Hello,

We are a small firm that builds pipe inspection equipment to order, usually one machine per customer. Several water and plant operators now want us to inspect straight pipe that runs vertically as well as level. We need a tethered crawler robot that carries a camera and its own light through the pipe. We expect to deliver about 40 a year.

The bores run from 200 to 300 mm, in steel, iron and plastic, and one machine must cover them all. The walls are wet, with weld seams, and are never quite round. You may count on a friction of 0.5. In a vertical pipe the robot also carries 3 kg of hanging tether, with the camera facing up or down. It should travel at 8 m/min or more. One person lowers it in, so keep it under 8.5 kg. Our launch chamber takes 600 mm of length, tether plug included.

The operator must see the whole wall: the view should turn round the pipe without end, and swing at least 120 degrees either way from straight ahead. Some pipes are flooded, so we need IP68 and 25 m of water.

Our 8 mm tether has two power cores and three signal pairs, of which commands and video use two. The surface supply gives 24 V and 180 W.

If power fails, the robot must stay where it is. If its electronics die, we must still get it out from the surface, with no more than 500 N on the tether.

A precision machine shop will make it, with one fitter for assembly. It can take on dedicated tooling for one shape only.

Regards

The designer's answer:

**What has to hang on the wall**

The worst load is a vertical pipe. At the mass limit, 8.5 kg of robot and 3 kg of tether weigh 113 N, and friction alone must hold them. Magnets are out, because some pipe is plastic. Two drives on opposite walls would each need 113 / (2 x 0.5) = 113 N of wall force, and the robot could roll about the line between them. Three at 120 degrees need 75 N each and centre the camera. I set 106 N each, which holds 159 N.

Wheels would drop into joints and press on small spots. I choose belts with 121 mm between wheel centres, 26 mm wide, with 20 cleats.

Each track stands on parallelogram links, so it stays parallel to the pipe. Between the two end bores a track must move about 50 mm outward. From roots 30.5 mm off the axis, a 60 mm link cannot reach a 300 bore even when upright. A 76 mm link gets there at about 62 degrees. Over the cleats' edges the tracks fold to 199 mm and open to 315 mm.

**A force that follows the bore**

Three separate leg actuators would need matching to keep the robot central, so one slider moves all three legs through six struts. It travels 101 mm on three 10 mm rods, driven by a Tr10 x 2 screw. The screw locks itself and needs no brake.

Rigid struts would fail at the first weld. At 9 m/min a 5 mm bead passes in 0.03 s, while the slider, at 2 mm/s, moves under 0.1 mm. The struts must be sprung, but the linkage asks very different forces of them: about 30 N each in a 300 bore and 122 N in a 200. One spring reaching 152 N over the 17 mm stroke would have given only about 3 mm by the time it carried 30 N. I put two in a row. A soft one works from 16 to 36 N over 13 mm, then a stiff one from 37 to 152 N over 4 mm.

The slider's load is greatest in the smallest pipe: 6 x 122 N x 0.98 = 717 N. At a thread friction of 0.15 that asks 717 x 4.5 mm x 0.23 = 0.74 N m, and the gearmotor gives 1.2 N m. A double-row angular contact bearing takes the thrust.

The leaning links have a price. With the camera down in a 300 bore, each track's 34 N share of the weight takes up to 34 x tan 62° = 64 N off its wall force. The controller opens the slider further to restore it. It knows the slider's place from the motor's encoder, and the bore from a Hall probe at one link's root.

**A drive inside each belt**

Shafts from the body to three moving tracks would need joints across the links. Each track therefore has its own motor, lying lengthwise inside the belt. Set across, its 48 mm would leave 3 mm for both walls of a 51 mm unit. The core between the runs is 37.2 mm high, so a flat 30 mm motor fits, with a 22 mm gearhead before it and a brake behind.

A mitre pair turns the drive across, and spur gears of 12, 20 and 43 teeth slow it 3.58 to 1. The gearhead's 225 rpm becomes 63 rpm, and at 145 mm a turn the belt runs at 9.1 m/min. The sprocket gets 1.8 N m, which is 78 N at its 23.1 mm pitch radius. The belt slides on acetal strips; at a friction of 0.15 they take 16 N, leaving 62 N a track and 186 N in all. The wall's 159 N is the limit, not the motors.

The one dedicated tool goes to the belt, compression moulded in rubber over a woven carcass that keeps its pitch. Two staggered rows of lugs drive and guide it.

Nearly everything else suits bar stock at 40 sets a year. Frame, links and track housings are milled or turned from 6061, anodised, with a hard coat where grit rubs. The rails that carry the overhung strut pivots are 7075. The drive axle is 420 stainless, hardened and ground under its seal lips. The tracks' spur gears are hardened 42CrMo4.

**Seeing the whole wall**

The camera's 45 mm barrel slides back into the hollow body. Mounted ahead of it, the barrel would add about 78 mm and break the 600 mm limit. The fork pans on two thin bearings, with a slip ring for its wires, and the head tilts between the fork's cheeks. Both drives slip at 0.11 N m on the motor shaft, about 0.26 N m at the pan axis and 0.28 at the tilt, so a knock cannot load the gearboxes beyond that. Sensors behind the clutches read the true angles. Two lamps sit in the front plate.

**Leads and water**

Each track is a sealed box with its own O-rings, lip seals and motor driver. Nine sealed M8 sockets on the end plate feed tracks, lamps, camera, sonde and sensors. The two 5 V sensors have three pins, so their plugs do not fit a 24 V socket. Each track lead lies in a closed channel beside the belt, then slides through loose ties on a front link as the leg folds.

**Assembly, and getting it back**

The tracks are built on the bench. Where a bearing sits in a blind seat, its journal is 0.02 mm under size and is set with retaining compound, so the fitter never presses through the balls. The rear pan bearing goes in after the fork for the same reason. Then come rear hub, rods, slider and rear housing; body and lamp plate; links, tracks and struts; and last the camera and lamps. To change a belt, the rail on one side is unscrewed, two 4 mm packers come out, the nose goes back 5 mm, and the belt lifts over one wheel at a time.

When power goes, a spring-applied brake closes on each track motor: 6 mN m x 44 x 3.58 = 0.95 N m at the sprocket, or 123 N for three. The tether's free pair carries 24 V to a relay that folds the legs without the controller. The crew must belay the tether first, or the robot falls. The rescue supply at the surface must therefore work only through a load switch in the belay, not in the model yet, which closes at 60 N: 29 N is the hanging tether's own weight, and the other 31 N show that it is taut. In a level pipe a pull by hand closes it. With the camera up the tether hangs below, where a pull would close the switch and drop the robot, so the crew must lock the rescue supply off before such a run, and a pull slips the brakes instead. If that pair is cut too, a pull slips the brakes.

**Against the brief**

- Bore 200 to 300 mm: not met in every pipe, 199 to 315 mm over the cleats. In a true 200 bore that leaves only 0.6 mm a side, so an undersize pipe will stop it, and a seam or ovality may too. The legs must fold further, by as much as the buyer's seams and ovality at 200 mm ask.
- Carrying 3 kg of tether: to be tested. At a friction of 0.5 the tracks hold 159 N against 103 N, but camera down in a 300 bore I estimate that 8 of the last 9 mm of opening are used to keep that grip. An oval pipe can take up the rest, and the struts then stand too upright for more opening alone to restore it. They must be longer, by as much as the buyer's ovality at 300 mm asks, and the slider's travel must grow to fold them.
- Seams and ovality: not met, and to be tested. Near 225 mm the stiff springs are already working, and I estimate that a 3 mm step leaves 60 N a track for nearly a second. Camera down, the links' lean takes off 34 x tan 25° = 16 N more. The 44 N left holds 66 N, less than the weight, so the robot slips there. In a 200 bore the struts have only 1 mm of stroke left, which I estimate lets a track in by 2.5 mm at a bead. The strut springs must be reworked to leave 75 N a track after the step, in any bore, camera up or down, and to give over the buyer's seams at 200 mm too.
- Speed 8 m/min: 9.1 with 24 V at the robot, but not shown at the end of the tether. The surface controller must make up the voltage lost there, which has to be worked out from the tether's length.
- Mass 8.5 kg: met on an estimate of 7.5 kg, still to be weighed.
- Length 600 mm: met, 527 mm with the plug.
- View: met, endless pan and 140 degrees of tilt either way.
- Own light: two lamps, and two LEDs that turn with the camera, to be tested in a dark 300 bore.
- IP68 and 25 m: to be tested. The lip seals are rated to 5 bar; the M8 connectors' depth needs confirming.
- 24 V, 180 W: to be tested with the full length of tether, which lowers the voltage. Three tracks at 1.4 A, the screw at 1 A and the rest at 1.1 A make 6.3 A, or 151 W, which leaves 29 W for loss in the tether. That allows 29 / 6.3² = 0.73 ohm, or about 32 m with 1.5 mm² cores. The buyer must tell us the length; a longer tether needs lower current limits in the track drivers.
- Staying put without power: not met on a 3 mm step, otherwise to be tested. The brakes hold 123 N against 103 N, and 113 N at the mass limit. But if power fails on a 3 mm step near 225 mm, the screw cannot restore the wall force, and camera down the robot slides. The new springs must prevent this.
- Recovery under 500 N: not met camera down in a 300 bore if the legs stay open, otherwise to be tested. With 106 N a track from the struts I estimate 390 N of drag, because the leaning links wedge the tracks. Camera down, the struts give 64 N more, which adds 3 x 0.15 x 64 / (1 - 0.15 x tan 62°) = 40 N of strip friction, and the weight adds 103 N: 533 N in all. The links must be longer, so that they lie flatter and wedge less, for which 73 mm of length is spare; the estimate must be redone with them and the new springs.
- One dedicated tool: met, the belt mould.

The model that follows lacks the changes that this text asks for, and each holds up its release.

design.py (build123d, millimetres) builds the pieces and their assembly, and ends with product, the parts list, where each made piece names the folder of its shop programs. Its other words: bodies: what moves as one, the first standing still; joins: how the copies of a body hold; joints: a tree, each at 0 in the pose drawn; stops: copies that meet at the end of a range; loops: pins that close a linkage; couples: gears, screws, belts and cables; springs: their two ends; cables: drawn only; order: each copy with the way it comes from, and how far; show: about six seconds of the product at work; yearly: how many are made in a year; spec: the ratings, loads, sizes and flows of such a product; drives: what moves each axis; tools: tool points with their payload. Part 1 of 4:

FILE: design.py
"""Three-track vertical pipe crawler for bores of 200 to 300 mm.

Stations (..._AT) count aft from the face of the lamp plate. Frame and camera pieces have z along the pipe and y up.
Links and track pieces have x aft, y away from the pipe's axis and z across the track, toward its gear cover.
"""

from functools import cache
from math import acos, atan2, cos, degrees, hypot, pi, radians, sin, tan

from build123d import *


# ---- Threads and fits
PITCH = {1.6: 0.35, 2: 0.4, 2.5: 0.45, 3: 0.5, 4: 0.7, 5: 0.8, 8: 1, 16: 1.5, 18: 1}  # M8, M16 and M18 are fine threads
CLEAR = {1.6: 1.8, 2: 2.4, 2.5: 2.9, 3: 3.4, 4: 4.5}
LEAD_IN, PRESS, FIT, PLAY = 0.3, 0.02, 0.006, 0.1  # FIT: a k5 journal in a bearing bore of normal tolerance
SLIP = 0.02  # off a journal whose inner ring no anvil can back: it slides in by hand, with retaining compound
BACKLASH = 0.08  # of the module, off each tooth

# ---- Linkage
ROOT_AT, ROOT_R = 24.5, 30.5
LINK, LINK_ANGLE, LINK_PITCH = 76, 74, 63
LINK_DEPTH, LINK_WIDTH, EYE_WIDTH, DOG_LEG, HEAD_ROOM = 11.5, 11, 5.8, 8.4, 5.5
KNEE = (6, 40)
SLOT_PLACES, SLOT_LENGTH, SLOT_WIDTH = (17, 61), 14.5, 7
TIE_HOLE_PLACES, TIE_HOLE_PITCH, TIE_HOLE_D = (27.5, 50.5), 5.5, 2.5
SPACER_D, SPACER_BORE, SPACER_LENGTH = 8, 5.1, 3.9
STRUT, STRUT_ANGLE, STRUT_OFFSET = 79, 60, 34.5
STRUT_DEPTH, STRUT_WIDTH, STRUT_BODY, STRUT_END = 11, 9.8, 43, 16
# A strut has two springs in a row, with a collar between them that slides in the body like a piston. 106 N on a track asks 30 N of it in a 300 bore, and 122 N in one of 200.
# The long soft one inside is preloaded and works first, from 16 to 36 N; then the collar's tail seats, and the stiff one takes over, from 37 to 152 N.
SPRING_D, SPRING_WIRE, SPRING_COILS, SPRING_FITTED = 7.7, 1.5, 6.5, STRUT - STRUT_BODY - STRUT_END
SPRING_PRELOAD, SPRING_TRAVEL = 1.3, 4
SOFT_WIRE, SOFT_COILS, SOFT_FITTED, SOFT_PRELOAD, SOFT_TRAVEL = 0.9, 11.5, 28, 10, 13
COLLAR_D, COLLAR_THICK, COLLAR_TAIL, ROD_D, ROD_THREAD = 8, 9.5, 5.5, 4, 6.5  # inside the strut
STRUT_TRAVEL, STRUT_BORE, COLLAR_LENGTH = SOFT_TRAVEL + SPRING_TRAVEL, COLLAR_THICK + SOFT_FITTED, COLLAR_THICK + SOFT_FITTED - SOFT_TRAVEL
ROD_LENGTH = SPRING_FITTED + STRUT_BORE - STRUT_TRAVEL  # its tip meets the floor of the bore before a spring is solid
KEEPER_AT, KEEPER_D, KEEPER_SLOT, KEEPER_SPARE = 40, 2, 2.5, 0.5  # a pin through the rod runs in slots of collar and body, and holds both preloads
SLEEVE_D, SLEEVE_BORE, SLEEVE_LENGTH = 8.5, 6.1, 10
PIVOT_AT = ROOT_AT + LINK * cos(radians(LINK_ANGLE))
PIVOT_R = ROOT_R + LINK * sin(radians(LINK_ANGLE))
SLIDER_AT = PIVOT_AT + STRUT_OFFSET + STRUT * cos(radians(STRUT_ANGLE))
SLIDER_R = PIVOT_R - STRUT * sin(radians(STRUT_ANGLE))
OPEN, FOLD = 9, 92  # the last of the opening stroke loads the stiff springs in a 300 bore
LEG_ANGLES = (0, -120, 120)  # top, left, right
PIVOT_D, STRUT_PIVOT_D = 5, 6
PILOT = {PIVOT_D: 4, STRUT_PIVOT_D: 5}  # depth of the close pocket that takes a shoulder screw's side load
# A Hall probe beside one link's root reads the field's direction between two magnets in the link, one with its north pole out and one with its south.
# The probe never passes either, so its signal rises steadily from folded to open
SENSOR_ARM, SENSOR_ANGLE, SENSOR_D, SENSOR_LENGTH, SENSOR_GAP = 5.6, 45, 4, 11, 2
LINK_MAGNETS, LINK_MAGNET = [(4.8, 3.4), (4.8, -3.4)], 3

# ---- Frame
CAMERA_D = 45
PLATE_THICK, CLAMP_R, PLATE_TOP, SLIT = 12, 29, 34, 1.5
LAMP_X, LAMP_Y, LOBE_R, LAMP_D = 53.3, 30.6, 15.5, 22
LAMP_PINCH_X, LAMP_SLIT_X, LAMP_SLIT_Y, CAMERA_PINCH = 36, 23, 22, (9, -30)
ARM_UNDER, ARM_TOP, ARM_NOTCH = 14, 28, 27
BODY_AT, REAR_HUB_AT, REAR_HUB_THICK = 35, 79, 17
BODY_FLAT, BODY_CORNER, BODY_BORE, SPIGOT_D, SPIGOT = 27.5, 18.5, 45.4, 48, 2
FRONT_LUG, REAR_LUG, LUG_TOP, LUG_FOOT, LUG_NOSE = 21, 25.5, 38, 23, 8
REAR_LUG_TOP = 34.5  # a track's lead passes between it and the folded rail
UPPER_TIES, LOWER_TIES, TIE_SINK = [(16.5, 23), (-16.5, 23)], [(14.3, -23.3), (-14.3, -23.3)], 4.5
SONDE_AT, SONDE_R, SONDE_SCREW, SONDE_CLIP_X = 25, 44, (31, 12.5), 16
GUIDE_D, GUIDE_R, GUIDE_SINK, GUIDE_SCREW_SINK, GUIDE_TAP = 10, 27, 3, 6.5, 12.5
PLUG_ROOM, PLUG_SLOT, PLUG_SCREW, PLUG_FOOT, LEAD_NOTCH_R = 12, 13, 11.5, 3, 25  # the camera's plug in the rear hub
SLIDER_THICK, SLIDER_LUG, SLIDER_TOP, SLIDER_NOTCH = 15, 37, 40.5, 16.5
SLIDER_SCREW = (20.5, 30)  # on the left horn's front face, over a black washer: a fixing point for an accessory's lead
SCREW_LEAD, NUT_D, NUT_FLANGE, NUT_HOLES = 2, 18, 4, [(13, 0), (-13, 0)]
STOP_AT = SLIDER_AT - SLIDER_THICK / 2 - OPEN
NOSE_AT = SLIDER_AT + SLIDER_THICK / 2 + NUT_FLANGE + FOLD
END_PLATE_AT, END_PLATE_D, END_SCREW_R, END_SCREWS = 260, 98, 44, 12
FLANGE_AT, FLANGE_D, FLANGE_THICK, FLANGE_BORE, COVER_SCREW_R, COVER_SCREWS = 270, 122, 8, 76, 55.5, 6
SEAL_SPIGOT, GROOVE_DEPTH, GROOVE_WIDTH = 7, 1.5, 2.8  # for O-rings of 2 mm cord
COVER_AT = FLANGE_AT + FLANGE_THICK
COVER_BORE, COVER_WALL, COVER_DEPTH, CAN_BORE, CAN_DEPTH, CAN_FLOOR = 96, 3.5, 34, 44, 91, 12
NOSE_D, THRUST_D, THRUST_AT, THRUST_WIDTH, COUPLING_AT, COUPLING_LENGTH = 32, 22, 233, 11, 249, 27
MOUNT_AT, MOUNT_D, MOUNT_THICK, MOUNT_SCREW_R = 275, 45.5, 5, 19.5
CIRCLIP_D, CIRCLIP_GROOVE = 23, 1.1  # DIN 472 22 x 1
SET_SCREWS = (4.5, 21.5)  # along the coupling
SOCKET_R, SOCKET_PITCH, SOCKET_ROW = 28, 13, (-1, 0, 1)
BOARD_D, BOARD_HOLE, BOARD_SCREW_R, BOARD_THICK, BOARD_LIFT = 92, 50, 42, 1.6, 6
TETHER_PLUG, SIGNAL_PLUG, MOTOR_PLUG = (38.5, 292), (40.5, 243), (30.5, 52)  # on the main board, as radius and angle
HEADER_R, HEADER_TURN = 30.5, 30  # each socket's lead comes through the board's hole and loops over to its header

# ---- Track unit, from the idler's centre
CENTRES, HALF_HEIGHT, CORE, SIDE, SPLIT, BEVEL = 121, 19.5, 13.5, 25.5, 21, 4
PLATE_FRONT, PLATE_REAR, TAKE_UP = 19, 145, 1
PACKER = 4  # with the packers out, the nose goes back 5 and frees 10 of belt, which then lifts over one wheel at a time
NOSE_BACK = PLATE_FRONT - PACKER - TAKE_UP
RAIL_DROP, RAIL_START, RAIL_HEIGHT, RAIL_INNER, RAIL_BOSS = 23.5, 37.5, 8, CORE, 1.5
RAIL_SCREWS, RAIL_SCREW_Z = (62, 86), 17
GUARD_LENGTH, GUARD_THICK, GUARD_GROOVE, GUARD_LEAD_Z = 60, 6.5, 5.2, 22.1  # a channel under one rail shuts the track's lead off from the belt
GUARD_AT, RAIL_UNDER = sum(RAIL_SCREWS) / 2, RAIL_DROP + RAIL_HEIGHT / 2
BELT_WIDTH, LAND_R, BACK_R, CLEAT_R, CLEATS, CLEAT_TOP, CLEAT_FOOT = 26, 22.2, 25, 28.5, 20, 4, 7
LUG_R, LUG_WIDTH, SPROCKET_TEETH, WHEEL_HALF = 2.1, 5.7, 15, 12.5
LUG_PITCH = 2 * CENTRES / (2 * CLEATS - SPROCKET_TEETH)
BAND_HALF = BELT_WIDTH / 2 - LUG_WIDTH - 0.3
CARCASS_WIDTH, CARCASS_THICK = 24, 1.8  # it backs both rows of lugs, and its middle is the belt's pitch line
CORE_HALF = 18.6  # the lugs clear the core by 1.4; a 200 bore bends the belt's edges in by 0.6
CORE_FRONT, CORE_REAR, POCKET_FROM, POCKET_TO, POCKET_HALF, POCKET_FLOOR, CORNER = 25.9, 104, 28.7, 95.6, 11.6, 11, 3.2
CORE_RELIEF = LAND_R + PACKER + TAKE_UP + 0.3  # room for the idler's band
MOTOR_AT, MOTOR_Z, MOTOR_SCREW_R, HOLDER_THICK, HOLDER_WEB, HOLDER_HALF = 77, 1.8, 8.5, 6.5, 2, 13
GEARHEAD_D, GEARHEAD_LENGTH, MOTOR_D, MOTOR_LENGTH, BRAKE_D, BRAKE_LENGTH = 22, 22, 30, 19, 20, 7  # a flat motor between its gearhead and its brake
MOTOR_MIDDLE, MOTOR_ROOM = MOTOR_AT - GEARHEAD_LENGTH - MOTOR_LENGTH / 2, (MOTOR_LENGTH + 5.6, MOTOR_D + 0.6, 5.2)  # length, width, corner
GEARHEAD_FLOOR, MOTOR_FLOOR = MOTOR_Z + GEARHEAD_D / 2 + 1, MOTOR_Z + MOTOR_D / 2 + 1
PAD_SIZE, DRIVER_AT, DRIVER_SIZE = (18, 14, 1.5), 43, (20, 16, 4)  # motor and driver give their heat to housing and side plate
MODULE, PINION_TEETH, IDLER_TEETH, WHEEL_TEETH, PINION_SHIFT = 0.7, 12, 20, 43, 0.3
GEAR_FLOOR, GEAR_Z, GEAR_WIDTH, GEAR_ROOF = 17, 17.6, 5, 22.9  # spur and mitre gears run in grease
MITRE_MODULE, MITRE_TEETH, MITRE_FACE = 0.8, 18, 3.5
IDLER_GEAR_AT = CENTRES - MODULE * (IDLER_TEETH + WHEEL_TEETH) / 2
PINION_AT = IDLER_GEAR_AT - MODULE * ((PINION_TEETH + IDLER_TEETH) / 2 + PINION_SHIFT)
AXLE_BEARINGS, SEAL_BOSS, PINION_BEARING, GEAR_PIN_FOOT = (-23, 10.5), 6, 11.8, 14.2  # lower faces
END_ROOM = 0.3  # between a shaft's shoulder and the side plate's bearing, so that the housing's bearing alone places the shaft
COVER_CORD, COVER_GROOVE, COVER_GROOVE_DEPTH, GEAR_RING = 1, 1.5, 0.75, 1.55
SPROCKET_KEYWAY, GEAR_KEYWAY, PINION_FLAT = 7.8, 5, 2.1  # from the axis
GEAR_KEYWAY_WIDTH = 2.04  # D10, since the gear is hardened after broaching
GEAR_SEAT, GEAR_HUB = 7.97, GEAR_Z - AXLE_BEARINGS[1] - 5  # the drive gear slides on by hand, over its key, until its hub meets the bearing's inner ring
SIDE_SCREWS = [(x, y) for x in (31.5, 66, 99) for y in (-16.5, 16.5)]
SIDE_DOWELS, SIDE_DOWEL = [(76, 16.4), (76, -16.4)], 2.5
LID_SCREWS = [(103, 12.9), (103, -12.9), (30, 0)]
TAIL_SCREW_AT, TAIL_SCREW_SEAT = 142.2, 23  # in the rear bevel, it holds the cover on the far end of its O-ring
STRIP_FROM, STRIP_TO, STRIP_THICK, STRIP_SCREWS = 25, 103, 3.5, (31.5, 92)
STRIP_SINK = 1.2  # of the screws' heads under the running face; a strip is changed once it has worn 0.6
NOSE_CORNERS = [(-3, HALF_HEIGHT, 8), (-13, 14.5, 6), (-21.5, -7, 6), (-19, -14, 6), (-9, -HALF_HEIGHT, 8)]
NOSE_SCREW_Z, PULL_SCREW_Y, PULL_SEAT, JACK_Y, JACK_SEAT, NOSE_DOWEL, DOWEL_SINK = 18.3, 14.3, -3, -7.3, -15, 4, 4.5
AXLE_HALF, AXLE_TAP, MAGNET_R = 21, 9.5, 15
PORT_AT, PORT_SCREW_Y, PORT_THICK = 30.5, 10, 1.5
PORT_RING = (8, 8 + 2 * COVER_GROOVE, COVER_GROOVE_DEPTH)  # O-ring groove
CONNECTOR_AT, CONNECTOR_SCREW, CLIP_AT, CLIP_LIFT, CLIP_ANGLE = 57, 7.5, 133, 7, 30
POD_CENTRE, POD_D, POD_HEIGHT, POD_EAR, POD_LEAD = (-14.5, -8.5), 20, 14, 3, -20
POD_LEAD_AT, POD_SLOT = 9, 4.2  # the sensor's lead slides down a slot beside the ear, which is then filled with epoxy

# ---- Camera and lamps
TILT_AT, PAN_SEAM, SEAM_GAP, CAMERA_END, CAP_THICK, CAP_SPIGOT = -62, -5, 0.3, 78, 4, 9
CAMERA_BORE, HEAD_HALF, HEAD_GAP = 41, 10.5, 0.3
FORK_HALF, FORK_ROOT, CHEEK = HEAD_HALF + HEAD_GAP, 22.8, 3
HEAD_R = CAMERA_D / 2 - 0.2
FINE_MODULE, FINE_PINION, TILT_TEETH, PAN_TEETH, FINE_WIDTH = 0.5, 17, 44, 40, 2.5
TILT_IDLER_AT = TILT_AT + FINE_MODULE * TILT_TEETH
TILT_MOTOR_AT = TILT_IDLER_AT + FINE_MODULE * (TILT_TEETH + FINE_PINION) / 2
TILT_MOTOR_FACE, TILT_GEAR_X = 9.2, FORK_HALF + CHEEK + 0.2
TILT_RANGE, TILT_STOP_R, TILT_STOP_PIN, TILT_STOP_GROOVE = 140, 8.5, 2, (2.5, 1.5)  # a pin in the tilt gear runs in a groove of the yoke
CARRIER_D, CARRIER_SEAT, CARRIER_NOSE, CARRIER_LENGTH = 12, 2.3, 11.4, 5.3  # holds a tilt bearing and its O-ring
STUB_D, STUB_END, STUB_GROOVE, HEAD_RECESS = 6, 5.5, (7.72, 1.1, 0.5), 2.3  # the groove (diameter, width, wall) squeezes the ring 13 per cent
# Slip clutch of pan and tilt, along the shaft from the motor's face: a disc spring presses the pinion against the hub's flange
CLUTCH_FROM, CLUTCH_FLANGE, CLUTCH_SEAT, CLUTCH_END, CLUTCH_D, DISC_HEIGHT = 2.3, 4, TILT_GEAR_X - TILT_MOTOR_FACE, 10.4, 5, 0.35
PAN_BEARINGS, PAN_PLATE_AT, PAN_PLATE_THICK, PAN_POST_X, CAMERA_BOARD_AT = (-0.5, 12), 27, 2, 16.5, 59
# Pan and tilt each carry a ring magnet, magnetised across, behind their clutch; an angle sensor beside it reads the true angle, after a slip or a power cut too
PAN_MAGNET, TILT_MAGNET, ANGLE_SENSOR, STUB_FLANGE = (16, 12, 2), (12, 6, 1), (6, 4), 0.5
PAN_SENSOR, TILT_SENSOR, TILT_SENSOR_SINK = (-9.8, -6.9), (6.5, TILT_AT + 8), 1  # x and y on the pan plate, y and station on the yoke
PAN_JOURNAL = 17.01  # m5, in two 6803 bearings
PAN_GEAR_AT = PAN_PLATE_AT + PAN_PLATE_THICK - CLUTCH_SEAT - FINE_WIDTH
PAN_MOTOR_Y = FINE_MODULE * (PAN_TEETH + FINE_PINION) / 2
PAN_SENSOR_PADS = (-12.5, -9.5)  # on the camera board
CAMERA_BOARD_D, CAMERA_BOARD_HOLE, CAMERA_HEADER_X, SLIP_RING_SCREW, CAP_POCKET = 40, 10, 8.8, 9.5, (26, 5)
CHEEK_SCREWS, CHEEK_SCREW_SEAT = [(y, z) for y in (12.5, -12.5) for z in (-13, -32)], 15.3
CHEEK_R, CHEEK_END, CHEEK_GROOVE, CHEEK_ROOF, MOTOR_BORE = 15.5, -8.5, 1.5, 17.6, 16
CHEEK_LEAD_IN, CLUTCH_ROOM, CLUTCH_ROOF = 0.5, 8, TILT_MOTOR_FACE + CLUTCH_END + 0.5
CAP_RING, CAP_GROOVE = 2.7, (1.1, 2.1)  # O-ring groove
CAP_SCREWS = [(71, a) for a in (30, 150, 270)]  # station, angle
WINDOW_SEAT, LED_SEAT, LED_ANGLE, MODULE_SEAT = 18.8, 19.8, 42, 8.5
LAMP_LENGTH, LAMP_COLLAR, BEZEL_D, BEZEL_THICK = 66, 2.5, 26, 5

# Out of the pipe it rests on the heads of the lower strut screws and clip screws.
AXIS_Z = 98.7

UP, DOWN = (Align.CENTER, Align.CENTER, Align.MIN), (Align.CENTER, Align.CENTER, Align.MAX)
PX, NX, PY, NY, PZ, NZ = (1, 0, 0), (-1, 0, 0), (0, 1, 0), (0, -1, 0), (0, 0, 1), (0, 0, -1)


# ================================================================ features


def at(x, y, z, toward=PZ, along=None):
    """A place whose z points toward the given way, and whose x runs along the second."""
    return Location(Plane((x, y, z), x_dir=along or (PY if abs(toward[0]) > 0.99 else PZ if abs(toward[2]) < 1e-6 and toward[0] else PX), z_dir=toward))


def polar(r, angle):
    return r * cos(radians(angle)), r * sin(radians(angle))


def radial(r, z, angle):
    return at(*polar(r, angle), z, (*polar(1, angle), 0))


def turned(point, angle):
    c, s = polar(1, angle)
    return point[0] * c - point[1] * s, point[0] * s + point[1] * c, *point[2:]


def ring(r, count, start=0):
    return [polar(r, start + 360 * k / count) for k in range(count)]


def outline(*corners):
    """A closed outline; a corner's third number is its radius, or its chamfer if negative."""
    with BuildSketch() as sketch:
        Polygon(*[c[:2] for c in corners], align=None)
        for x, y, size in [c for c in corners if len(c) > 2]:
            corner = sketch.vertices().sort_by_distance((x, y, 0))[0]
            fillet(corner, size) if size > 0 else chamfer(corner, -size)
    return sketch.sketch


def section(*corners):
    """Half the section of a round piece, as (radius, z)."""
    return Plane.XZ * outline(*corners)


def star(*half):
    """An outline with three alike, symmetric arms, from half of the upper arm."""
    arm = [*half, *[(-c[0], *c[1:]) for c in half[::-1] if c[0] and abs(degrees(atan2(c[0], c[1])) - 60) > 0.1]]
    return outline(*[turned(c, a) for a in (0, 120, 240) for c in arm])


def groove(r, z, depth=GROOVE_DEPTH, width=GROOVE_WIDTH):
    """The corners of an O-ring groove about z in a spigot of radius r."""
    return [(r, z - width / 2), (r - depth, z - width / 2), (r - depth, z + width / 2), (r, z + width / 2)]


def bore(d, depth):
    Cylinder(d / 2, depth, align=DOWN, mode=Mode.SUBTRACT)


def sunk(d, mouth):
    """A 90 degree countersink or lead-in from mouth down to d."""
    Cone(d / 2, mouth / 2, (mouth - d) / 2, align=DOWN, mode=Mode.SUBTRACT)


def seat(d, depth):
    bore(d, depth)
    sunk(d, d + 2 * LEAD_IN)


def face_groove(inner, outer, depth):
    """The room of an O-ring that the water presses inward."""
    with BuildPart(mode=Mode.PRIVATE) as room:
        revolve(section((inner / 2, 0), (inner / 2, -depth), (outer / 2, -depth), (outer / 2, 0)), Axis.Z)
    return room.part


def drilled(d, depth):
    bore(d, depth)
    with Locations((0, 0, -depth)):
        Cone(0, d / 2, 0.3 * d, align=DOWN, mode=Mode.SUBTRACT)


def tapped(d, depth):
    """A blind thread, with its drill's run-out."""
    bore(d, depth)
    drilled(d - PITCH[d], depth + 2 * PITCH[d])


def countersunk(d, depth):
    """For an ISO 10642 screw."""
    bore(CLEAR[d], depth)
    sunk(CLEAR[d], round(2.24 * d + 0.1, 1))


def counterbored(d, sink, depth):
    """For an ISO 4762 screw."""
    bore(CLEAR[d], depth)
    bore({1.6: 3.5, 2: 4.2, 2.5: 5, 3: 6, 4: 7.5}[d], sink)


def flank(module, teeth, r, backlash):
    """Half the angle of an involute tooth at radius r, in degrees; 20 degree pressure angle."""
    base, involute = module * teeth / 2 * cos(radians(20)), lambda a: tan(a) - a
    return degrees((pi * module / 2 - backlash) / (module * teeth) + involute(radians(20)) - involute(acos(min(base / r, 1))))


def gear_outline(module, teeth, shift=0):
    pitch, thinned = module * teeth / 2, module * (BACKLASH - 2 * shift * tan(radians(20)))
    root, tip = pitch + (shift - 1.25) * module, pitch + (shift + 1) * module
    foot = max(root, pitch * cos(radians(20)))
    corner = lambda r, side, k=0: polar(r, 360 * k / teeth + side * flank(module, teeth, r, thinned))
    with BuildLine() as tooth:
        for side in (-1, 1):
            ThreePointArc(corner(foot, side), corner(pitch, side), corner(tip, side))
            if foot > root:
                Line(corner(root, side), corner(foot, side))
        Line(corner(tip, -1), corner(tip, 1))
        Line(corner(root, 1), corner(root, -1, 1))
    face = Face(Wire([edge.rotate(Axis.Z, 360 * k / teeth) for k in range(teeth) for edge in tooth.edges()]))
    return face if face.normal_at().Z > 0 else -face


# ================================================================ frame

GUIDES = ring(GUIDE_R, 3, 30)
SOCKETS = [turned((k * SOCKET_PITCH, SOCKET_R), a) for a in LEG_ANGLES for k in SOCKET_ROW]
SENSOR_WAYS = [(LEG_ANGLES[1], 1), (LEG_ANGLES[2], 0)]  # link sensor and odometer run on 5 V: their three-pin plugs fit none of the four-pin sockets, which carry 24 V
LEFT = Rot(0, 0, LEG_ANGLES[1])
SENSOR = LEFT * at(FRONT_LUG, ROOT_R + SENSOR_ARM * sin(radians(SENSOR_ANGLE)), ROOT_AT + SENSOR_ARM * cos(radians(SENSOR_ANGLE)), PX)
SONDE_CLIP = LEFT * Pos(SONDE_CLIP_X, LUG_TOP - LUG_NOSE, PLATE_THICK + LUG_NOSE) * Rot(-135, 0, 0) * Pos(0, 0, LUG_NOSE)


def pivot_places(lug, r, z):
    """The six faces on which links or struts swing."""
    return [Rot(0, 0, a) * at(side * lug, r, z, (side, 0, 0)) for a in LEG_ANGLES for side in (1, -1)]


def pivot_hole(d, depth):
    """The pocket for a shoulder of diameter d, and the thread under it."""
    bore(d, PILOT[d])
    bore(d - 1, depth)


@cache
def make_lamp_plate():
    lug_x, lug_y = CAMERA_PINCH
    half = [(lug_x, lug_y - 4.5), (lug_x, -20), (20, 0), (20, ARM_UNDER), (LAMP_PINCH_X + 4, ARM_UNDER), (LAMP_X, LAMP_Y - LOBE_R), (LAMP_X, ARM_TOP), (ARM_NOTCH, ARM_TOP), (ARM_NOTCH - 4, PLATE_TOP)]
    with BuildPart() as plate:
        with BuildSketch() as shape:
            Circle(CLAMP_R)
            with Locations((0, lug_y)):
                Rectangle(2 * CLAMP_R, 10, mode=Mode.SUBTRACT)
            Polygon(*half, *[(-x, y) for x, y in half[::-1]], align=None)
            with Locations((LAMP_X, LAMP_Y), (-LAMP_X, LAMP_Y)):
                Circle(LOBE_R)
            for x, y, r in ((25.5, ARM_UNDER, 5), (LAMP_X - LOBE_R, ARM_TOP, 2.1), (ARM_NOTCH, ARM_TOP, 2.1), (ARM_NOTCH - 4, PLATE_TOP, 3), (lug_x, lug_y + 5, 2.1), (lug_x, lug_y - 4.5, 1)):
                fillet([shape.vertices().sort_by_distance((side * x, y, 0))[0] for side in (1, -1)], r)
        extrude(amount=PLATE_THICK)
        with Locations(at(0, 0, 0, NZ)):
            seat(CAMERA_D + PLAY, PLATE_THICK)
        with Locations([at(x, LAMP_Y, PLATE_THICK) for x in (LAMP_X, -LAMP_X)]):
            seat(LAMP_D, PLATE_THICK)
        with Locations([at(x, y, PLATE_THICK) for x, y in UPPER_TIES]):
            bore(CLEAR[4], PLATE_THICK)
        with BuildSketch():  # slits of the three clamps
            with Locations((0, lug_y)):
                Rectangle(SLIT, 20)
            with Locations([(side * (LAMP_SLIT_X + LAMP_X) / 2, LAMP_SLIT_Y) for side in (1, -1)]):
                SlotCenterToCenter(LAMP_X - LAMP_SLIT_X, SLIT)
        extrude(amount=PLATE_THICK, mode=Mode.SUBTRACT)
        with Locations([at(x, ARM_UNDER, PLATE_THICK / 2, NY) for x in (LAMP_PINCH_X, -LAMP_PINCH_X)]):
            bore(CLEAR[3], LAMP_SLIT_Y - ARM_UNDER)
            bore(3, LAMP_Y - ARM_UNDER)
        with Locations(at(-lug_x, lug_y, PLATE_THICK / 2, NX)):
            bore(CLEAR[3], lug_x)
            bore(3, 2 * lug_x)
    return plate.part


def hub_outline(lug, top, notch):
    """Three lugs, each with a notch for the leads."""
    return star((lug, LUG_FOOT, CORNER), (lug, top), (notch, top), (notch, BODY_FLAT, CORNER))


@cache
def make_front_hub():
    thick, notch = BODY_AT - PLATE_THICK, 8
    with BuildPart() as hub:
        extrude(hub_outline(FRONT_LUG, LUG_TOP, notch), thick)
        fillet([e for e in hub.edges().group_by(Axis.Z)[0] if any(abs(turned(tuple(e.center())[:2], a)[1] - LUG_TOP) < 0.01 for a in LEG_ANGLES)], LUG_NOSE)
        with Locations((0, 0, thick)):
            bore(BODY_BORE, thick)
            seat(SPIGOT_D, SPIGOT + 0.2)
        with Locations([at(x, y, 0, NZ) for x, y in UPPER_TIES]):
            bore(CLEAR[4], thick)
        with Locations([at(x, y, 0, NZ) for x, y in LOWER_TIES]):
            counterbored(4, TIE_SINK, thick)
        with Locations(pivot_places(FRONT_LUG, ROOT_R, ROOT_AT - PLATE_THICK)):
            pivot_hole(PIVOT_D, FRONT_LUG - notch + 2)
        with Locations(LEFT * at(-SONDE_SCREW[1], LUG_TOP, SONDE_SCREW[0] - PLATE_THICK, PY), Pos(0, 0, -PLATE_THICK) * SONDE_CLIP):
            tapped(3, 6)
        with Locations(Pos(0, 0, -PLATE_THICK) * SENSOR):
            bore(SENSOR_D + PLAY, FRONT_LUG - notch)
    return hub.part


@cache
def make_body():
    length = REAR_HUB_AT - BODY_AT
    with BuildPart() as body:
        extrude(star((BODY_CORNER, BODY_FLAT, 2)), length)
        r = (SPIGOT_D - PLAY / 2) / 2
        revolve(section((0, -SPIGOT), (r, -SPIGOT, -LEAD_IN), (r, length + SPIGOT, -LEAD_IN), (0, length + SPIGOT)), Axis.Z)
        with Locations((0, 0, length + SPIGOT)):
            bore(BODY_BORE, length + 2 * SPIGOT)
        with Locations([at(x, y, length) for x, y in UPPER_TIES + LOWER_TIES]):
            bore(CLEAR[4], length)
    return body.part


@cache
def make_rear_hub():
    notch, boss = 11, STOP_AT - REAR_HUB_AT
    with BuildPart() as hub:
        extrude(hub_outline(REAR_LUG, REAR_LUG_TOP, notch), REAR_HUB_THICK)
        Cylinder(8, boss, align=UP)  # stop of the slider, and front bearing of the lead screw
        with Locations((0, 0, boss)):
            seat(8, 8)
        with Locations(at(0, 0, 0, NZ)):
            seat(SPIGOT_D, SPIGOT + 0.2)
        for start, depth in ((-PLUG_SCREW, PLUG_ROOM), (LEAD_NOTCH_R, REAR_HUB_THICK)):  # room for the camera's plug, and for the bend of its lead
            with BuildSketch(LEFT):
                SlotCenterPoint((0, LUG_TOP), (0, start), PLUG_SLOT)
            extrude(amount=depth, mode=Mode.SUBTRACT)
        with Locations(LEFT * at(0, -PLUG_SCREW, PLUG_ROOM, NZ)):
            bore(3, REAR_HUB_THICK - PLUG_ROOM)
        with Locations([at(x, y, 0, NZ) for x, y in GUIDES]):
            counterbored(4, GUIDE_SCREW_SINK, REAR_HUB_THICK)
        with Locations([at(x, y, REAR_HUB_THICK) for x, y in GUIDES]):
            seat(GUIDE_D, GUIDE_SINK)
        with Locations([at(x, y, REAR_HUB_THICK) for x, y in UPPER_TIES + LOWER_TIES]):
            bore(4, REAR_HUB_THICK)
        with Locations(pivot_places(REAR_LUG, ROOT_R, ROOT_AT + LINK_PITCH - REAR_HUB_AT)):
            pivot_hole(PIVOT_D, REAR_LUG - notch + 2)
    return hub.part


GUIDE_AT = REAR_HUB_AT + REAR_HUB_THICK - GUIDE_SINK
GUIDE_LENGTH = END_PLATE_AT + GUIDE_SINK - GUIDE_AT


@cache
def make_guide_rod():
    with BuildPart() as rod:
        revolve(section((0, 0), (GUIDE_D / 2, 0, -0.5), (GUIDE_D / 2, GUIDE_LENGTH, -0.5), (0, GUIDE_LENGTH)), Axis.Z)
        with Locations(at(0, 0, 0, NZ), at(0, 0, GUIDE_LENGTH)):
            tapped(4, GUIDE_TAP)
    return rod.part


@cache
def make_slider():
    with BuildPart() as slider:
        extrude(star((SLIDER_LUG, SLIDER_LUG * tan(radians(30)), CORNER), (SLIDER_LUG, SLIDER_TOP), (SLIDER_NOTCH, SLIDER_TOP, 3), (SLIDER_NOTCH, 22, 6)), SLIDER_THICK)
        with Locations((0, 0, SLIDER_THICK)):
            seat(NUT_D, SLIDER_THICK)
        with Locations([at(x, y, SLIDER_THICK) for x, y in GUIDES]):
            seat(GUIDE_D + 2, SLIDER_THICK)
        with Locations([at(x, y, SLIDER_THICK) for x, y in NUT_HOLES]):
            bore(3, SLIDER_THICK)
        with Locations(pivot_places(SLIDER_LUG, SLIDER_R, SLIDER_THICK / 2)):
            bore(PIVOT_D, PILOT[PIVOT_D])
            tapped(PIVOT_D - 1, 13.5)
        with Locations(LEFT * Pos(*SLIDER_SCREW, SLIDER_THICK)):
            bore(4, SLIDER_THICK)
    return slider.part


PLUG_ANGLE, PLUG_SEAT = 291, 15.2  # of the hole through which the coupling's set screw is reached


@cache
def make_end_plate():
    nose, face, back = NOSE_AT - END_PLATE_AT, FLANGE_AT - END_PLATE_AT, FLANGE_AT + SEAL_SPIGOT - END_PLATE_AT
    shoulder, recess, r = THRUST_AT + THRUST_WIDTH - END_PLATE_AT, MOUNT_AT - END_PLATE_AT, (FLANGE_BORE - PLAY) / 2
    with BuildPart() as plate:
        revolve(section((THRUST_D / 2, nose, -0.5), (NOSE_D / 2, nose, -0.5), (NOSE_D / 2, 0, 1), (END_PLATE_D / 2, 0, -1), (END_PLATE_D / 2, face), (r, face), *groove(r, face + SEAL_SPIGOT / 2 - 0.3),
                        (r, back, -0.5), (MOUNT_D / 2, back, -LEAD_IN), (MOUNT_D / 2, recess), (10, recess), (10, shoulder), (THRUST_D / 2, shoulder),
                        *groove(THRUST_D / 2, shoulder - THRUST_WIDTH - CIRCLIP_GROOVE / 2, (THRUST_D - CIRCLIP_D) / 2, CIRCLIP_GROOVE)[::-1]), Axis.Z)
        with Locations([at(x, y, 0, NZ) for x, y in GUIDES]):
            seat(GUIDE_D, GUIDE_SINK)
            bore(CLEAR[4], back)
        with Locations([at(x, y, 0, NZ) for x, y in ring(END_SCREW_R, END_SCREWS)]):
            bore(CLEAR[4], face)
        with Locations([at(x, y, 0, NZ) for x, y in SOCKETS]):
            bore(8, back)
        with Locations([at(x, y, recess) for x, y in ring(MOUNT_SCREW_R, 4)]):
            tapped(3, 8)
        with Locations(radial(NOSE_D / 2, COUPLING_AT + SET_SCREWS[0] - END_PLATE_AT, PLUG_ANGLE)):
            bore(9, NOSE_D / 2 - PLUG_SEAT)
            bore(5, 9)
    return plate.part


@cache
def make_rear_flange():
    back, r = FLANGE_THICK + SEAL_SPIGOT, (COVER_BORE - PLAY) / 2
    with BuildPart() as flange:
        revolve(section((FLANGE_BORE / 2, 0, -0.8), (FLANGE_D / 2, 0, -0.8), (FLANGE_D / 2, FLANGE_THICK, -LEAD_IN), (r, FLANGE_THICK), *groove(r, FLANGE_THICK + SEAL_SPIGOT / 2),
                        (r, back, -0.5), (FLANGE_BORE / 2, back, -0.5)), Axis.Z)
        with Locations([at(x, y, 0, NZ) for x, y in ring(END_SCREW_R, END_SCREWS)]):
            tapped(4, 7.2)
        with Locations([at(x, y, 0, NZ) for x, y in ring(COVER_SCREW_R, COVER_SCREWS)]):
            bore(CLEAR[4], FLANGE_THICK)
        with Locations([at(x, y, back) for x, y in ring(BOARD_SCREW_R, 4, 45)]):
            tapped(3, 7)
    return flange.part


@cache
def make_rear_cover():
    r, can, end = COVER_BORE / 2, CAN_BORE / 2, CAN_DEPTH + CAN_FLOOR
    with BuildPart() as cover:
        revolve(section((r, 0, -0.8), (FLANGE_D / 2, 0, -LEAD_IN), (FLANGE_D / 2, FLANGE_THICK, -0.8), (r + COVER_WALL, FLANGE_THICK, 1), (r + COVER_WALL, COVER_DEPTH + COVER_WALL, 4),
                        (can + COVER_WALL, COVER_DEPTH + COVER_WALL, 3), (can + COVER_WALL, end, 3), (8, end), (8, CAN_DEPTH), (can, CAN_DEPTH, 1), (can, COVER_DEPTH, -1), (r, COVER_DEPTH, 1)), Axis.Z)
        with Locations([at(x, y, 0, NZ) for x, y in ring(COVER_SCREW_R, COVER_SCREWS)]):
            bore(4, FLANGE_THICK)
    return cover.part


@cache
def make_motor_mount():
    with BuildPart() as mount:
        revolve(section((8, 0), ((MOUNT_D - PLAY) / 2, 0, -LEAD_IN), ((MOUNT_D - PLAY) / 2, MOUNT_THICK, -LEAD_IN), (8, MOUNT_THICK, -LEAD_IN)), Axis.Z)
        with Locations([at(x, y, 0, NZ) for x, y in ring(13, 4, 45)]):
            countersunk(3, MOUNT_THICK)
        with Locations([at(x, y, 0, NZ) for x, y in ring(MOUNT_SCREW_R, 4)]):
            bore(CLEAR[3], MOUNT_THICK)
    return mount.part


@cache
def make_coupling():
    with BuildPart() as coupling:
        revolve(section((3, 0, -LEAD_IN), (7.5, 0, -0.5), (7.5, COUPLING_LENGTH, -0.5), (3, COUPLING_LENGTH, -LEAD_IN)), Axis.Z)
        with Locations([at(7.5, 0, z, PX) for z in SET_SCREWS]):
            bore(4, 7.5)
    return coupling.part


@cache
def make_main_board():
    with BuildPart() as board:
        Cylinder(BOARD_D / 2, BOARD_THICK, align=UP)
        Hole(BOARD_HOLE / 2)
        with Locations(ring(BOARD_SCREW_R, 4, 45)):
            Hole(1.6)
    return board.part


@cache
def make_sonde_block():
    (screw_at, across), height = SONDE_SCREW, 11
    with BuildPart() as block:
        extrude(outline((-5.5, 0), (screw_at - SONDE_AT + 4, 0), (screw_at - SONDE_AT + 4, height), (-5.5, height, 4)), 4.5, both=True)
        with Locations((0, SONDE_R - LUG_TOP, 4.5)):
            bore(5, 9)
        with Locations(at(screw_at - SONDE_AT, height, 0, PY)):
            counterbored(3, 2, height)
    return block.part


# ================================================================ links and struts


def link_outline():
    with BuildSketch() as sketch:
        with Locations((LINK / 2, 0)):
            SlotCenterToCenter(LINK, LINK_DEPTH)
    return sketch.sketch


def crank(x):
    """How far the front link has stepped outward at x."""
    return DOG_LEG * min(max((x - KNEE[0]) / (KNEE[1] - KNEE[0]), 0), 1)


@cache
def make_front_link():
    end, slope = LINK_DEPTH, degrees(atan2(DOG_LEG, KNEE[1] - KNEE[0]))
    with BuildPart() as link:
        extrude(section((-end, 0), (KNEE[0] + 1, 0), (KNEE[1], DOG_LEG, 30), (LINK + end, DOG_LEG), (LINK + end, DOG_LEG + LINK_WIDTH), (KNEE[1], DOG_LEG + LINK_WIDTH, 30), (KNEE[0] - 2, LINK_WIDTH), (-end, LINK_WIDTH)), LINK_DEPTH / 2, both=True)
        extrude(link_outline(), DOG_LEG + LINK_WIDTH, mode=Mode.INTERSECT)
        with Locations((HEAD_ROOM - 6, 0, EYE_WIDTH), (LINK - HEAD_ROOM + 6, 0, DOG_LEG + EYE_WIDTH)):  # room for the screws' heads
            Box(12, 2 * LINK_DEPTH, LINK_WIDTH, align=UP, mode=Mode.SUBTRACT)
        with Locations((0, 0, EYE_WIDTH), (LINK, 0, DOG_LEG + EYE_WIDTH)):
            seat(7, EYE_WIDTH)
        with Locations([at(x, y, 0, NZ) for x, y in LINK_MAGNETS]):  # for the link sensor's magnets
            drilled(LINK_MAGNET + PLAY, LINK_MAGNET + 0.2)
        with BuildSketch(Plane.XZ):  # slots and tie holes for the leads
            for x in SLOT_PLACES:
                with Locations((x, crank(x) + LINK_WIDTH / 2)):
                    SlotOverall(SLOT_LENGTH, SLOT_WIDTH, rotation=slope if x < KNEE[1] else 0)
            with Locations([(x, crank(x) + (LINK_WIDTH + side * TIE_HOLE_PITCH) / 2) for x in TIE_HOLE_PLACES for side in (1, -1)]):
                Circle(TIE_HOLE_D / 2)
        extrude(amount=LINK_DEPTH, both=True, mode=Mode.SUBTRACT)
    return link.part


@cache
def make_rear_link():
    with BuildPart() as link:
        extrude(link_outline(), EYE_WIDTH)
        notch = STRUT_OFFSET + LINK - LINK_PITCH  # the strut's sleeve lies here when folded
        extrude(outline((notch - 7, LINK_DEPTH), (notch - 4, 1, 5), (notch + 5, 1, 8), (notch + 16, LINK_DEPTH / 2), (notch + 16, LINK_DEPTH)), EYE_WIDTH, mode=Mode.SUBTRACT)
        with Locations((0, 0, EYE_WIDTH), (LINK, 0, EYE_WIDTH)):
            seat(7, EYE_WIDTH)
    return link.part


def strut_blank(length):
    return outline((-STRUT_DEPTH / 2, -STRUT_DEPTH / 2, STRUT_DEPTH / 2 - 0.1), (length, -STRUT_DEPTH / 2), (length, STRUT_DEPTH / 2), (-STRUT_DEPTH / 2, STRUT_DEPTH / 2, STRUT_DEPTH / 2 - 0.1))


@cache
def make_strut_body():
    with BuildPart() as body:
        extrude(strut_blank(STRUT_BODY), STRUT_WIDTH / 2, both=True)
        with Locations((0, 0, STRUT_WIDTH / 2)):
            seat(8, STRUT_WIDTH)
        with Locations(at(STRUT_BODY, 0, 0, PX)):
            seat(COLLAR_D, STRUT_BORE)
        with BuildSketch():
            with Locations((KEEPER_AT - (STRUT_TRAVEL + KEEPER_SPARE) / 2, 0)):
                SlotOverall(STRUT_TRAVEL + KEEPER_SPARE + KEEPER_D, KEEPER_SLOT)
        extrude(amount=STRUT_WIDTH, both=True, mode=Mode.SUBTRACT)
    return body.part


@cache
def make_strut_end():
    with BuildPart() as end:
        extrude(strut_blank(STRUT_END), STRUT_WIDTH / 2, both=True)
        with Locations((0, 0, STRUT_WIDTH / 2)):
            seat(7, STRUT_WIDTH)
        with Locations(at(STRUT_END, 0, 0, PX)):
            tapped(4, ROD_THREAD + 1.5)
    return end.part


@cache
def make_strut_rod():
    """It is screwed home, turned back until its cross hole lies along the eye, and set there with thread locker."""
    r = (ROD_D - PLAY / 2) / 2
    with BuildPart() as rod:
        revolve(section((0, -ROD_THREAD), (2, -ROD_THREAD, -0.5), (2, -1.5), (1.5, -1.5), (1.5, 0), (r, 0), (r, ROD_LENGTH, -LEAD_IN), (0, ROD_LENGTH)), Axis.Z)
        with Locations(at(0, ROD_D / 2, STRUT - STRUT_END - KEEPER_AT, PY)):
            bore(KEEPER_D, ROD_D)
    return rod.part


def tube(outer, inner, length, edge=0.2):
    with BuildPart() as piece:
        revolve(section((inner / 2, 0, -edge), (outer / 2, 0, -edge), (outer / 2, length, -edge), (inner / 2, length, -edge)), Axis.Z)
    return piece.part


def plain_ring(outer, inner, length):
    with BuildPart() as piece:
        Cylinder(outer / 2, length, align=UP)
        Hole(inner / 2)
    return piece.part


@cache
def make_strut_spring():
    return plain_ring(SPRING_D, SPRING_D - 2 * SPRING_WIRE, SPRING_FITTED)


@cache
def make_soft_spring():
    return plain_ring(SPRING_D, SPRING_D - 2 * SOFT_WIRE, SOFT_FITTED)


@cache
def make_spring_collar():
    """Its head guides the rod in the body; its tail lies in the soft spring, and ends that spring's travel."""
    r, travel = (COLLAR_D - PLAY / 2) / 2, SPRING_TRAVEL + KEEPER_SPARE
    with BuildPart() as collar:
        revolve(section((ROD_D / 2, 0, -0.2), (r, 0), (r, COLLAR_THICK, -0.2), (COLLAR_TAIL / 2, COLLAR_THICK), (COLLAR_TAIL / 2, COLLAR_LENGTH, -0.2), (ROD_D / 2, COLLAR_LENGTH)), Axis.Z)
        with BuildSketch(Plane.XZ):
            with Locations((0, STRUT_BODY - KEEPER_AT + travel / 2)):
                SlotOverall(travel + KEEPER_D, KEEPER_SLOT, rotation=90)
        extrude(amount=COLLAR_D, both=True, mode=Mode.SUBTRACT)
    return collar.part


@cache
def make_strut_sleeve():
    return tube(SLEEVE_D, SLEEVE_BORE, SLEEVE_LENGTH)


@cache
def make_link_spacer():
    return tube(SPACER_D, SPACER_BORE, SPACER_LENGTH)


@cache
def make_rail():
    width = SIDE - RAIL_INNER
    with BuildPart() as rail:
        with BuildSketch():
            with Locations((LINK_PITCH / 2, 0)):
                RectangleRounded(LINK_PITCH + 12, RAIL_HEIGHT, 3)
        extrude(amount=width)
        with Locations((STRUT_OFFSET, 0, width)):
            Cylinder(RAIL_HEIGHT / 2 - 0.2, RAIL_BOSS, align=UP)
        with Locations((0, 0, width), (LINK_PITCH, 0, width)):
            pivot_hole(PIVOT_D, width)
        with Locations((STRUT_OFFSET, 0, width + RAIL_BOSS)):
            pivot_hole(STRUT_PIVOT_D, width + RAIL_BOSS)
        with Locations([at(x - RAIL_START, RAIL_HEIGHT / 2, RAIL_SCREW_Z - RAIL_INNER, PY) for x in RAIL_SCREWS]):
            bore(CLEAR[3], RAIL_HEIGHT)
    return rail.part


@cache
def make_lead_guard():
    """Its open side lies on the rail, at z = 0; the rail's own screws hold it."""
    with BuildPart() as guard:
        with BuildSketch():
            with Locations((0, RAIL_INNER - RAIL_SCREW_Z)):
                Rectangle(GUARD_LENGTH, SIDE - RAIL_INNER, align=(Align.CENTER, Align.MIN))
        extrude(amount=-GUARD_THICK)
        with Locations((0, GUARD_LEAD_Z - RAIL_SCREW_Z)):
            Box(GUARD_LENGTH, GUARD_GROOVE, GUARD_GROOVE, align=DOWN, mode=Mode.SUBTRACT)
        with Locations([(x - GUARD_AT, 0) for x in RAIL_SCREWS]):
            bore(CLEAR[3], GUARD_THICK)
    return guard.part

# ================================================================ track unit


def side_outline():
    with BuildSketch() as sketch:
        with Locations((PLATE_REAR - HALF_HEIGHT, 0)):
            Circle(HALF_HEIGHT)
        with Locations((PLATE_FRONT, 0)):
            Rectangle(PLATE_REAR - HALF_HEIGHT - PLATE_FRONT, 2 * HALF_HEIGHT, align=(Align.MIN, Align.CENTER))
    return sketch.sketch


def gear_room(grow=0.0):
    """The keyhole round the three spur gears."""
    with BuildSketch() as sketch:
        with Locations((CENTRES, 0)):
            Circle(MODULE * (WHEEL_TEETH + 2) / 2 + 0.45 + grow)
        with Locations(((PINION_AT + CENTRES) / 2, 0)):
            SlotCenterToCenter(CENTRES - PINION_AT, MODULE * (IDLER_TEETH + 2) + 0.9 + 2 * grow)
        fillet(sketch.vertices().filter_by(lambda v: IDLER_GEAR_AT < v.X < CENTRES - 5), 6 - grow)
    return sketch.sketch


def motor_room(grow=0.0):
    """The inner edge of the O-ring groove round the motor pocket."""
    narrow, wide = HOLDER_HALF + 0.1, MOTOR_ROOM[1] / 2 + 0.1
    half = [(POCKET_FROM - 0.6, 10.7, 3.8), (MOTOR_MIDDLE - 8.5, wide, 5.4), (MOTOR_MIDDLE + 9.5, wide, 5.4), (MOTOR_MIDDLE + 15.5, narrow, 8), (POCKET_TO + 0.4, narrow, 5.7)]
    with BuildSketch() as sketch:
        add(outline(*[(x, -y, r) for x, y, r in half], *half[::-1]))
        if grow:
            offset(amount=grow)
    return sketch.sketch


def mounting_holes(side):
    """For the rail's screws; in both edges, so that a unit serves as either hand."""
    with Locations([at(x, y * HALF_HEIGHT, side * RAIL_SCREW_Z, (0, y, 0)) for x in RAIL_SCREWS for y in (1, -1)]):
        tapped(3, 6.8)


def nose_holes(side):
    with Locations([at(PLATE_FRONT, y, side * NOSE_SCREW_Z, NX) for y in (PULL_SCREW_Y, -PULL_SCREW_Y)]):
        tapped(3, 8.8)
    with Locations(at(PLATE_FRONT, 0, side * (NOSE_SCREW_Z - 1), NX)):
        drilled(NOSE_DOWEL, DOWEL_SINK + 0.5)


@cache
def make_track_housing():
    with BuildPart() as housing:
        extrude(Plane.XY.offset(CORE) * side_outline(), SPLIT - CORE)
        with BuildSketch():  # the core, inside the belt
            with Locations((CORE_FRONT, 0)):
                Rectangle(CORE_REAR - CORE_FRONT, 2 * CORE_HALF, align=(Align.MIN, Align.CENTER))
            with Locations((CENTRES, 0)):
                Circle(LAND_R + 0.6, mode=Mode.SUBTRACT)
        extrude(amount=CORE, both=True)
        Box(2 * CORE_RELIEF, 2 * HALF_HEIGHT, 2 * BAND_HALF + 0.6, mode=Mode.SUBTRACT)
        with Locations((CENTRES, 0, SEAL_BOSS)):
            Cylinder(11, CORE - SEAL_BOSS, align=UP)
        with BuildSketch(Plane.XY.offset(-CORE)):  # motor pocket, as deep as the mitre gears need
            with Locations(((POCKET_FROM + POCKET_TO) / 2, 0)):
                RectangleRounded(POCKET_TO - POCKET_FROM, 2 * POCKET_HALF, CORNER)
        extrude(amount=CORE + POCKET_FLOOR, mode=Mode.SUBTRACT)
        with BuildSketch(Plane.XY.offset(-CORE)):  # deeper for gearhead and brake, with the seats of the motor holder
            with Locations(((POCKET_FROM + MOTOR_AT + HOLDER_WEB) / 2, 0)):
                RectangleRounded(MOTOR_AT + HOLDER_WEB - POCKET_FROM, 2 * POCKET_HALF, CORNER)
            with Locations((MOTOR_AT + HOLDER_WEB - HOLDER_THICK / 2, 0)):
                SlotOverall(2 * HOLDER_HALF, HOLDER_THICK, rotation=90)
        extrude(amount=CORE + GEARHEAD_FLOOR, mode=Mode.SUBTRACT)
        with BuildSketch(Plane.XY.offset(-CORE)):  # and wider for the motor itself
            with Locations((MOTOR_MIDDLE, 0)):
                RectangleRounded(*MOTOR_ROOM)
        extrude(amount=CORE + MOTOR_FLOOR, mode=Mode.SUBTRACT)
        extrude(Plane.XY.offset(GEAR_FLOOR) * gear_room(), SPLIT - GEAR_FLOOR, mode=Mode.SUBTRACT)
        extrude(Plane.XY.offset(SPLIT) * (gear_room(GEAR_RING + COVER_GROOVE / 2) - gear_room(GEAR_RING - COVER_GROOVE / 2)), -COVER_GROOVE_DEPTH, mode=Mode.SUBTRACT)
        with Locations(at(CENTRES, 0, SEAL_BOSS, NZ)):
            seat(16, AXLE_BEARINGS[1] + 5 - SEAL_BOSS)
            bore(13, SPLIT)
        with Locations((PINION_AT, 0, GEAR_FLOOR)):
            seat(11, GEAR_FLOOR - PINION_BEARING)
            bore(9, GEAR_FLOOR - POCKET_FLOOR)
        with Locations((IDLER_GEAR_AT, 0, GEAR_FLOOR)):
            bore(4.05, GEAR_FLOOR - GEAR_PIN_FOOT)
        with Locations([at(x, y, SPLIT) for x, y in LID_SCREWS]):
            tapped(2.5, 4.4)
        with Locations((TAIL_SCREW_AT, 0, SPLIT)):
            tapped(2, 4.8)
        with Locations([at(x, y, -CORE, NZ) for x, y in SIDE_SCREWS]):
            tapped(2.5, 8.8)
        with Locations([at(x, y, -CORE, NZ) for x, y in SIDE_DOWELS]):
            drilled(SIDE_DOWEL, 5)
        with Locations([at(x, y * CORE_HALF, 0, (0, y, 0)) for x in STRIP_SCREWS for y in (1, -1)]):
            tapped(2.5, 4.4)
        mounting_holes(1)
        nose_holes(1)
    return housing.part


@cache
def make_gear_cover():
    with BuildPart() as cover:
        extrude(Plane.XY.offset(SPLIT) * side_outline(), SIDE - SPLIT)
        chamfer(cover.edges().group_by(Axis.Z)[-1].filter_by(lambda e: e.center().X > PLATE_FRONT + 1), BEVEL)
        extrude(Plane.XY.offset(SPLIT) * gear_room(), GEAR_ROOF - SPLIT, mode=Mode.SUBTRACT)
        with Locations(at(IDLER_GEAR_AT, 0, GEAR_ROOF, NZ)):
            bore(4.05, 1.4)
        with Locations([at(x, y, SIDE) for x, y in LID_SCREWS]):
            countersunk(2.5, SIDE - SPLIT)
        with Locations((TAIL_SCREW_AT, 0, SIDE)):
            counterbored(2, SIDE - TAIL_SCREW_SEAT, SIDE - SPLIT)
    return cover.part


@cache
def make_side_plate():
    ring_room = face_groove(*PORT_RING)
    with BuildPart() as plate:
        extrude(Plane.XY.offset(-SIDE) * side_outline(), SIDE - CORE)
        chamfer(plate.edges().group_by(Axis.Z)[0].filter_by(lambda e: e.center().X > PLATE_FRONT + 1), BEVEL)
        extrude(Plane.XY.offset(-CORE) * (motor_room(COVER_GROOVE) - motor_room()), -COVER_GROOVE_DEPTH, mode=Mode.SUBTRACT)
        with Locations((CENTRES, 0, -CORE)):
            seat(16, -AXLE_BEARINGS[0] - CORE)
            bore(13, 0.5 - AXLE_BEARINGS[0] - CORE)
        with BuildSketch(Plane.XY.offset(-CORE)):  # recess for the motor's driver and its wires
            with Locations(((POCKET_FROM + CONNECTOR_AT + 5) / 2, 0)):
                RectangleRounded(CONNECTOR_AT + 5 - POCKET_FROM, DRIVER_SIZE[1] + 2, CORNER)
        extrude(amount=-DRIVER_SIZE[2], mode=Mode.SUBTRACT)
        with Locations((PINION_AT, 0, -CORE)):
            seat(9, 4)
            bore(7, 4.8)
        with Locations([at(x, y, -CORE) for x, y in SIDE_DOWELS]):
            drilled(SIDE_DOWEL, 5)
        with Locations([at(x, y, -SIDE, NZ) for x, y in SIDE_SCREWS]):
            counterbored(2.5, BEVEL, SIDE - CORE)
        for x, d in ((PORT_AT, 3), (CONNECTOR_AT, 6)):  # ports for the leak test and for the wires, each with an O-ring
            with Locations(at(x, 0, -SIDE, NZ)):
                bore(d, SIDE - CORE)
                add(ring_room, mode=Mode.SUBTRACT)
        with Locations([at(x, y, -SIDE, NZ) for x, y in ((PORT_AT, PORT_SCREW_Y), (PORT_AT, -PORT_SCREW_Y), (CONNECTOR_AT - CONNECTOR_SCREW, 0), (CONNECTOR_AT + CONNECTOR_SCREW, 0))]):
            tapped(3, 5.6)
        with Locations(at(CLIP_AT, 0, -SIDE, NZ)):
            tapped(4, 7.8)
        mounting_holes(-1)
        nose_holes(-1)
    return plate.part


def nose_block(side):
    """Carries one end of the idler's axle: the jack screw tightens the belt, and two screws lock the setting."""
    with BuildPart() as block:
        extrude(Plane.XY.offset(CORE) * outline((NOSE_BACK, -HALF_HEIGHT), (NOSE_BACK, HALF_HEIGHT), *NOSE_CORNERS), SIDE - CORE)
        chamfer(block.edges().group_by(Axis.Z)[-1].filter_by(lambda e: e.center().X < NOSE_BACK - 1), BEVEL)
        with Locations(at(0, 0, CORE, NZ)):
            seat(8, AXLE_HALF - CORE)
            bore(CLEAR[4], SIDE - CORE)
        with Locations([at(-25, y, NOSE_SCREW_Z, NX) for y in (PULL_SCREW_Y, -PULL_SCREW_Y)]):
            counterbored(3, 25 + PULL_SEAT, 25 + NOSE_BACK)
        with Locations(at(-25, JACK_Y, NOSE_SCREW_Z, NX)):
            counterbored(3, 27 + JACK_SEAT, 25 + NOSE_BACK - 10)
            bore(3, 25 + NOSE_BACK)
        with Locations(at(NOSE_BACK, 0, NOSE_SCREW_Z - 1, PX)):
            bore(NOSE_DOWEL, NOSE_BACK)
        if side < 0:
            mirror(about=Plane.XY, mode=Mode.REPLACE)
    return block.part


@cache
def make_right_nose_block():
    return nose_block(1)


@cache
def make_left_nose_block():
    return nose_block(-1)


@cache
def make_packer():
    """Slides in over the nose's dowel once the belt is on. The jack screw bears on it, and the pull screws pass through it."""
    with BuildPart() as packer:
        with BuildSketch():
            add(outline((-HALF_HEIGHT, CORE), (HALF_HEIGHT, CORE), (HALF_HEIGHT, SIDE, -BEVEL), (-HALF_HEIGHT, SIDE, -BEVEL)))
            SlotCenterPoint((0, CORE), (0, NOSE_SCREW_Z - 1), NOSE_DOWEL + 0.3, mode=Mode.SUBTRACT)
        extrude(amount=PACKER)
        with Locations((PULL_SCREW_Y, NOSE_SCREW_Z), (-PULL_SCREW_Y, NOSE_SCREW_Z)):
            Hole(CLEAR[3] / 2)
    return packer.part


def port_outline():
    return outline((-4.5, -PORT_SCREW_Y - 4, 4), (4.5, -PORT_SCREW_Y - 4, 4), (9, -6, 8), (9, 6, 8), (4.5, PORT_SCREW_Y + 4, 4), (-4.5, PORT_SCREW_Y + 4, 4), (-9, 6, 8), (-9, -6, 8))


@cache
def make_port_cover():
    with BuildPart() as cover:
        extrude(port_outline(), PORT_THICK)
        with Locations((0, PORT_SCREW_Y), (0, -PORT_SCREW_Y)):
            Hole(CLEAR[3] / 2)
    return cover.part


@cache
def make_motor_holder():
    with BuildPart() as holder:
        with BuildSketch(Plane.XY.offset(PLAY / 2 - CORE - MOTOR_Z)):
            with Locations((HOLDER_WEB - HOLDER_THICK / 2, 0)):
                RectangleRounded(HOLDER_THICK - PLAY, 2 * HOLDER_HALF - 3 * PLAY, 3)
        extrude(amount=CORE + GEARHEAD_FLOOR - PLAY)
        with Locations(at(0, 0, 0, NX)):
            Cylinder(GEARHEAD_D / 2 + PLAY, HOLDER_THICK, align=UP, mode=Mode.SUBTRACT)
            bore(10, HOLDER_THICK)
        with Locations([at(HOLDER_WEB - PLAY / 2, y, z, PX) for y, z in ring(MOTOR_SCREW_R - 0.25, 4, 45)]):
            countersunk(2, HOLDER_WEB)
    return holder.part


def sprocket_section():
    recess = SEAL_BOSS - 0.5
    return section((6, -WHEEL_HALF, -0.5), (LAND_R, -WHEEL_HALF, -LEAD_IN), (LAND_R, WHEEL_HALF, -LEAD_IN), (12, WHEEL_HALF, -LEAD_IN), (12, recess), (6, recess, -0.5))


@cache
def make_sprocket():
    with BuildPart() as sprocket:
        revolve(sprocket_section(), Axis.Z)
        for z, start in ((BAND_HALF, 90 - 180 / SPROCKET_TEETH), (-WHEEL_HALF, 90)):  # pockets for the belt's two staggered rows of lugs
            with BuildSketch(Plane.XY.offset(z)):
                with PolarLocations(LAND_R + 2.3, SPROCKET_TEETH, start):
                    SlotCenterToCenter(4, 5.2)
            extrude(amount=WHEEL_HALF - BAND_HALF, mode=Mode.SUBTRACT)
        Box(SPROCKET_KEYWAY, 4, 2 * WHEEL_HALF, align=(Align.MIN, Align.CENTER, Align.CENTER), mode=Mode.SUBTRACT)  # keyway, DIN 6885
    return sprocket.part
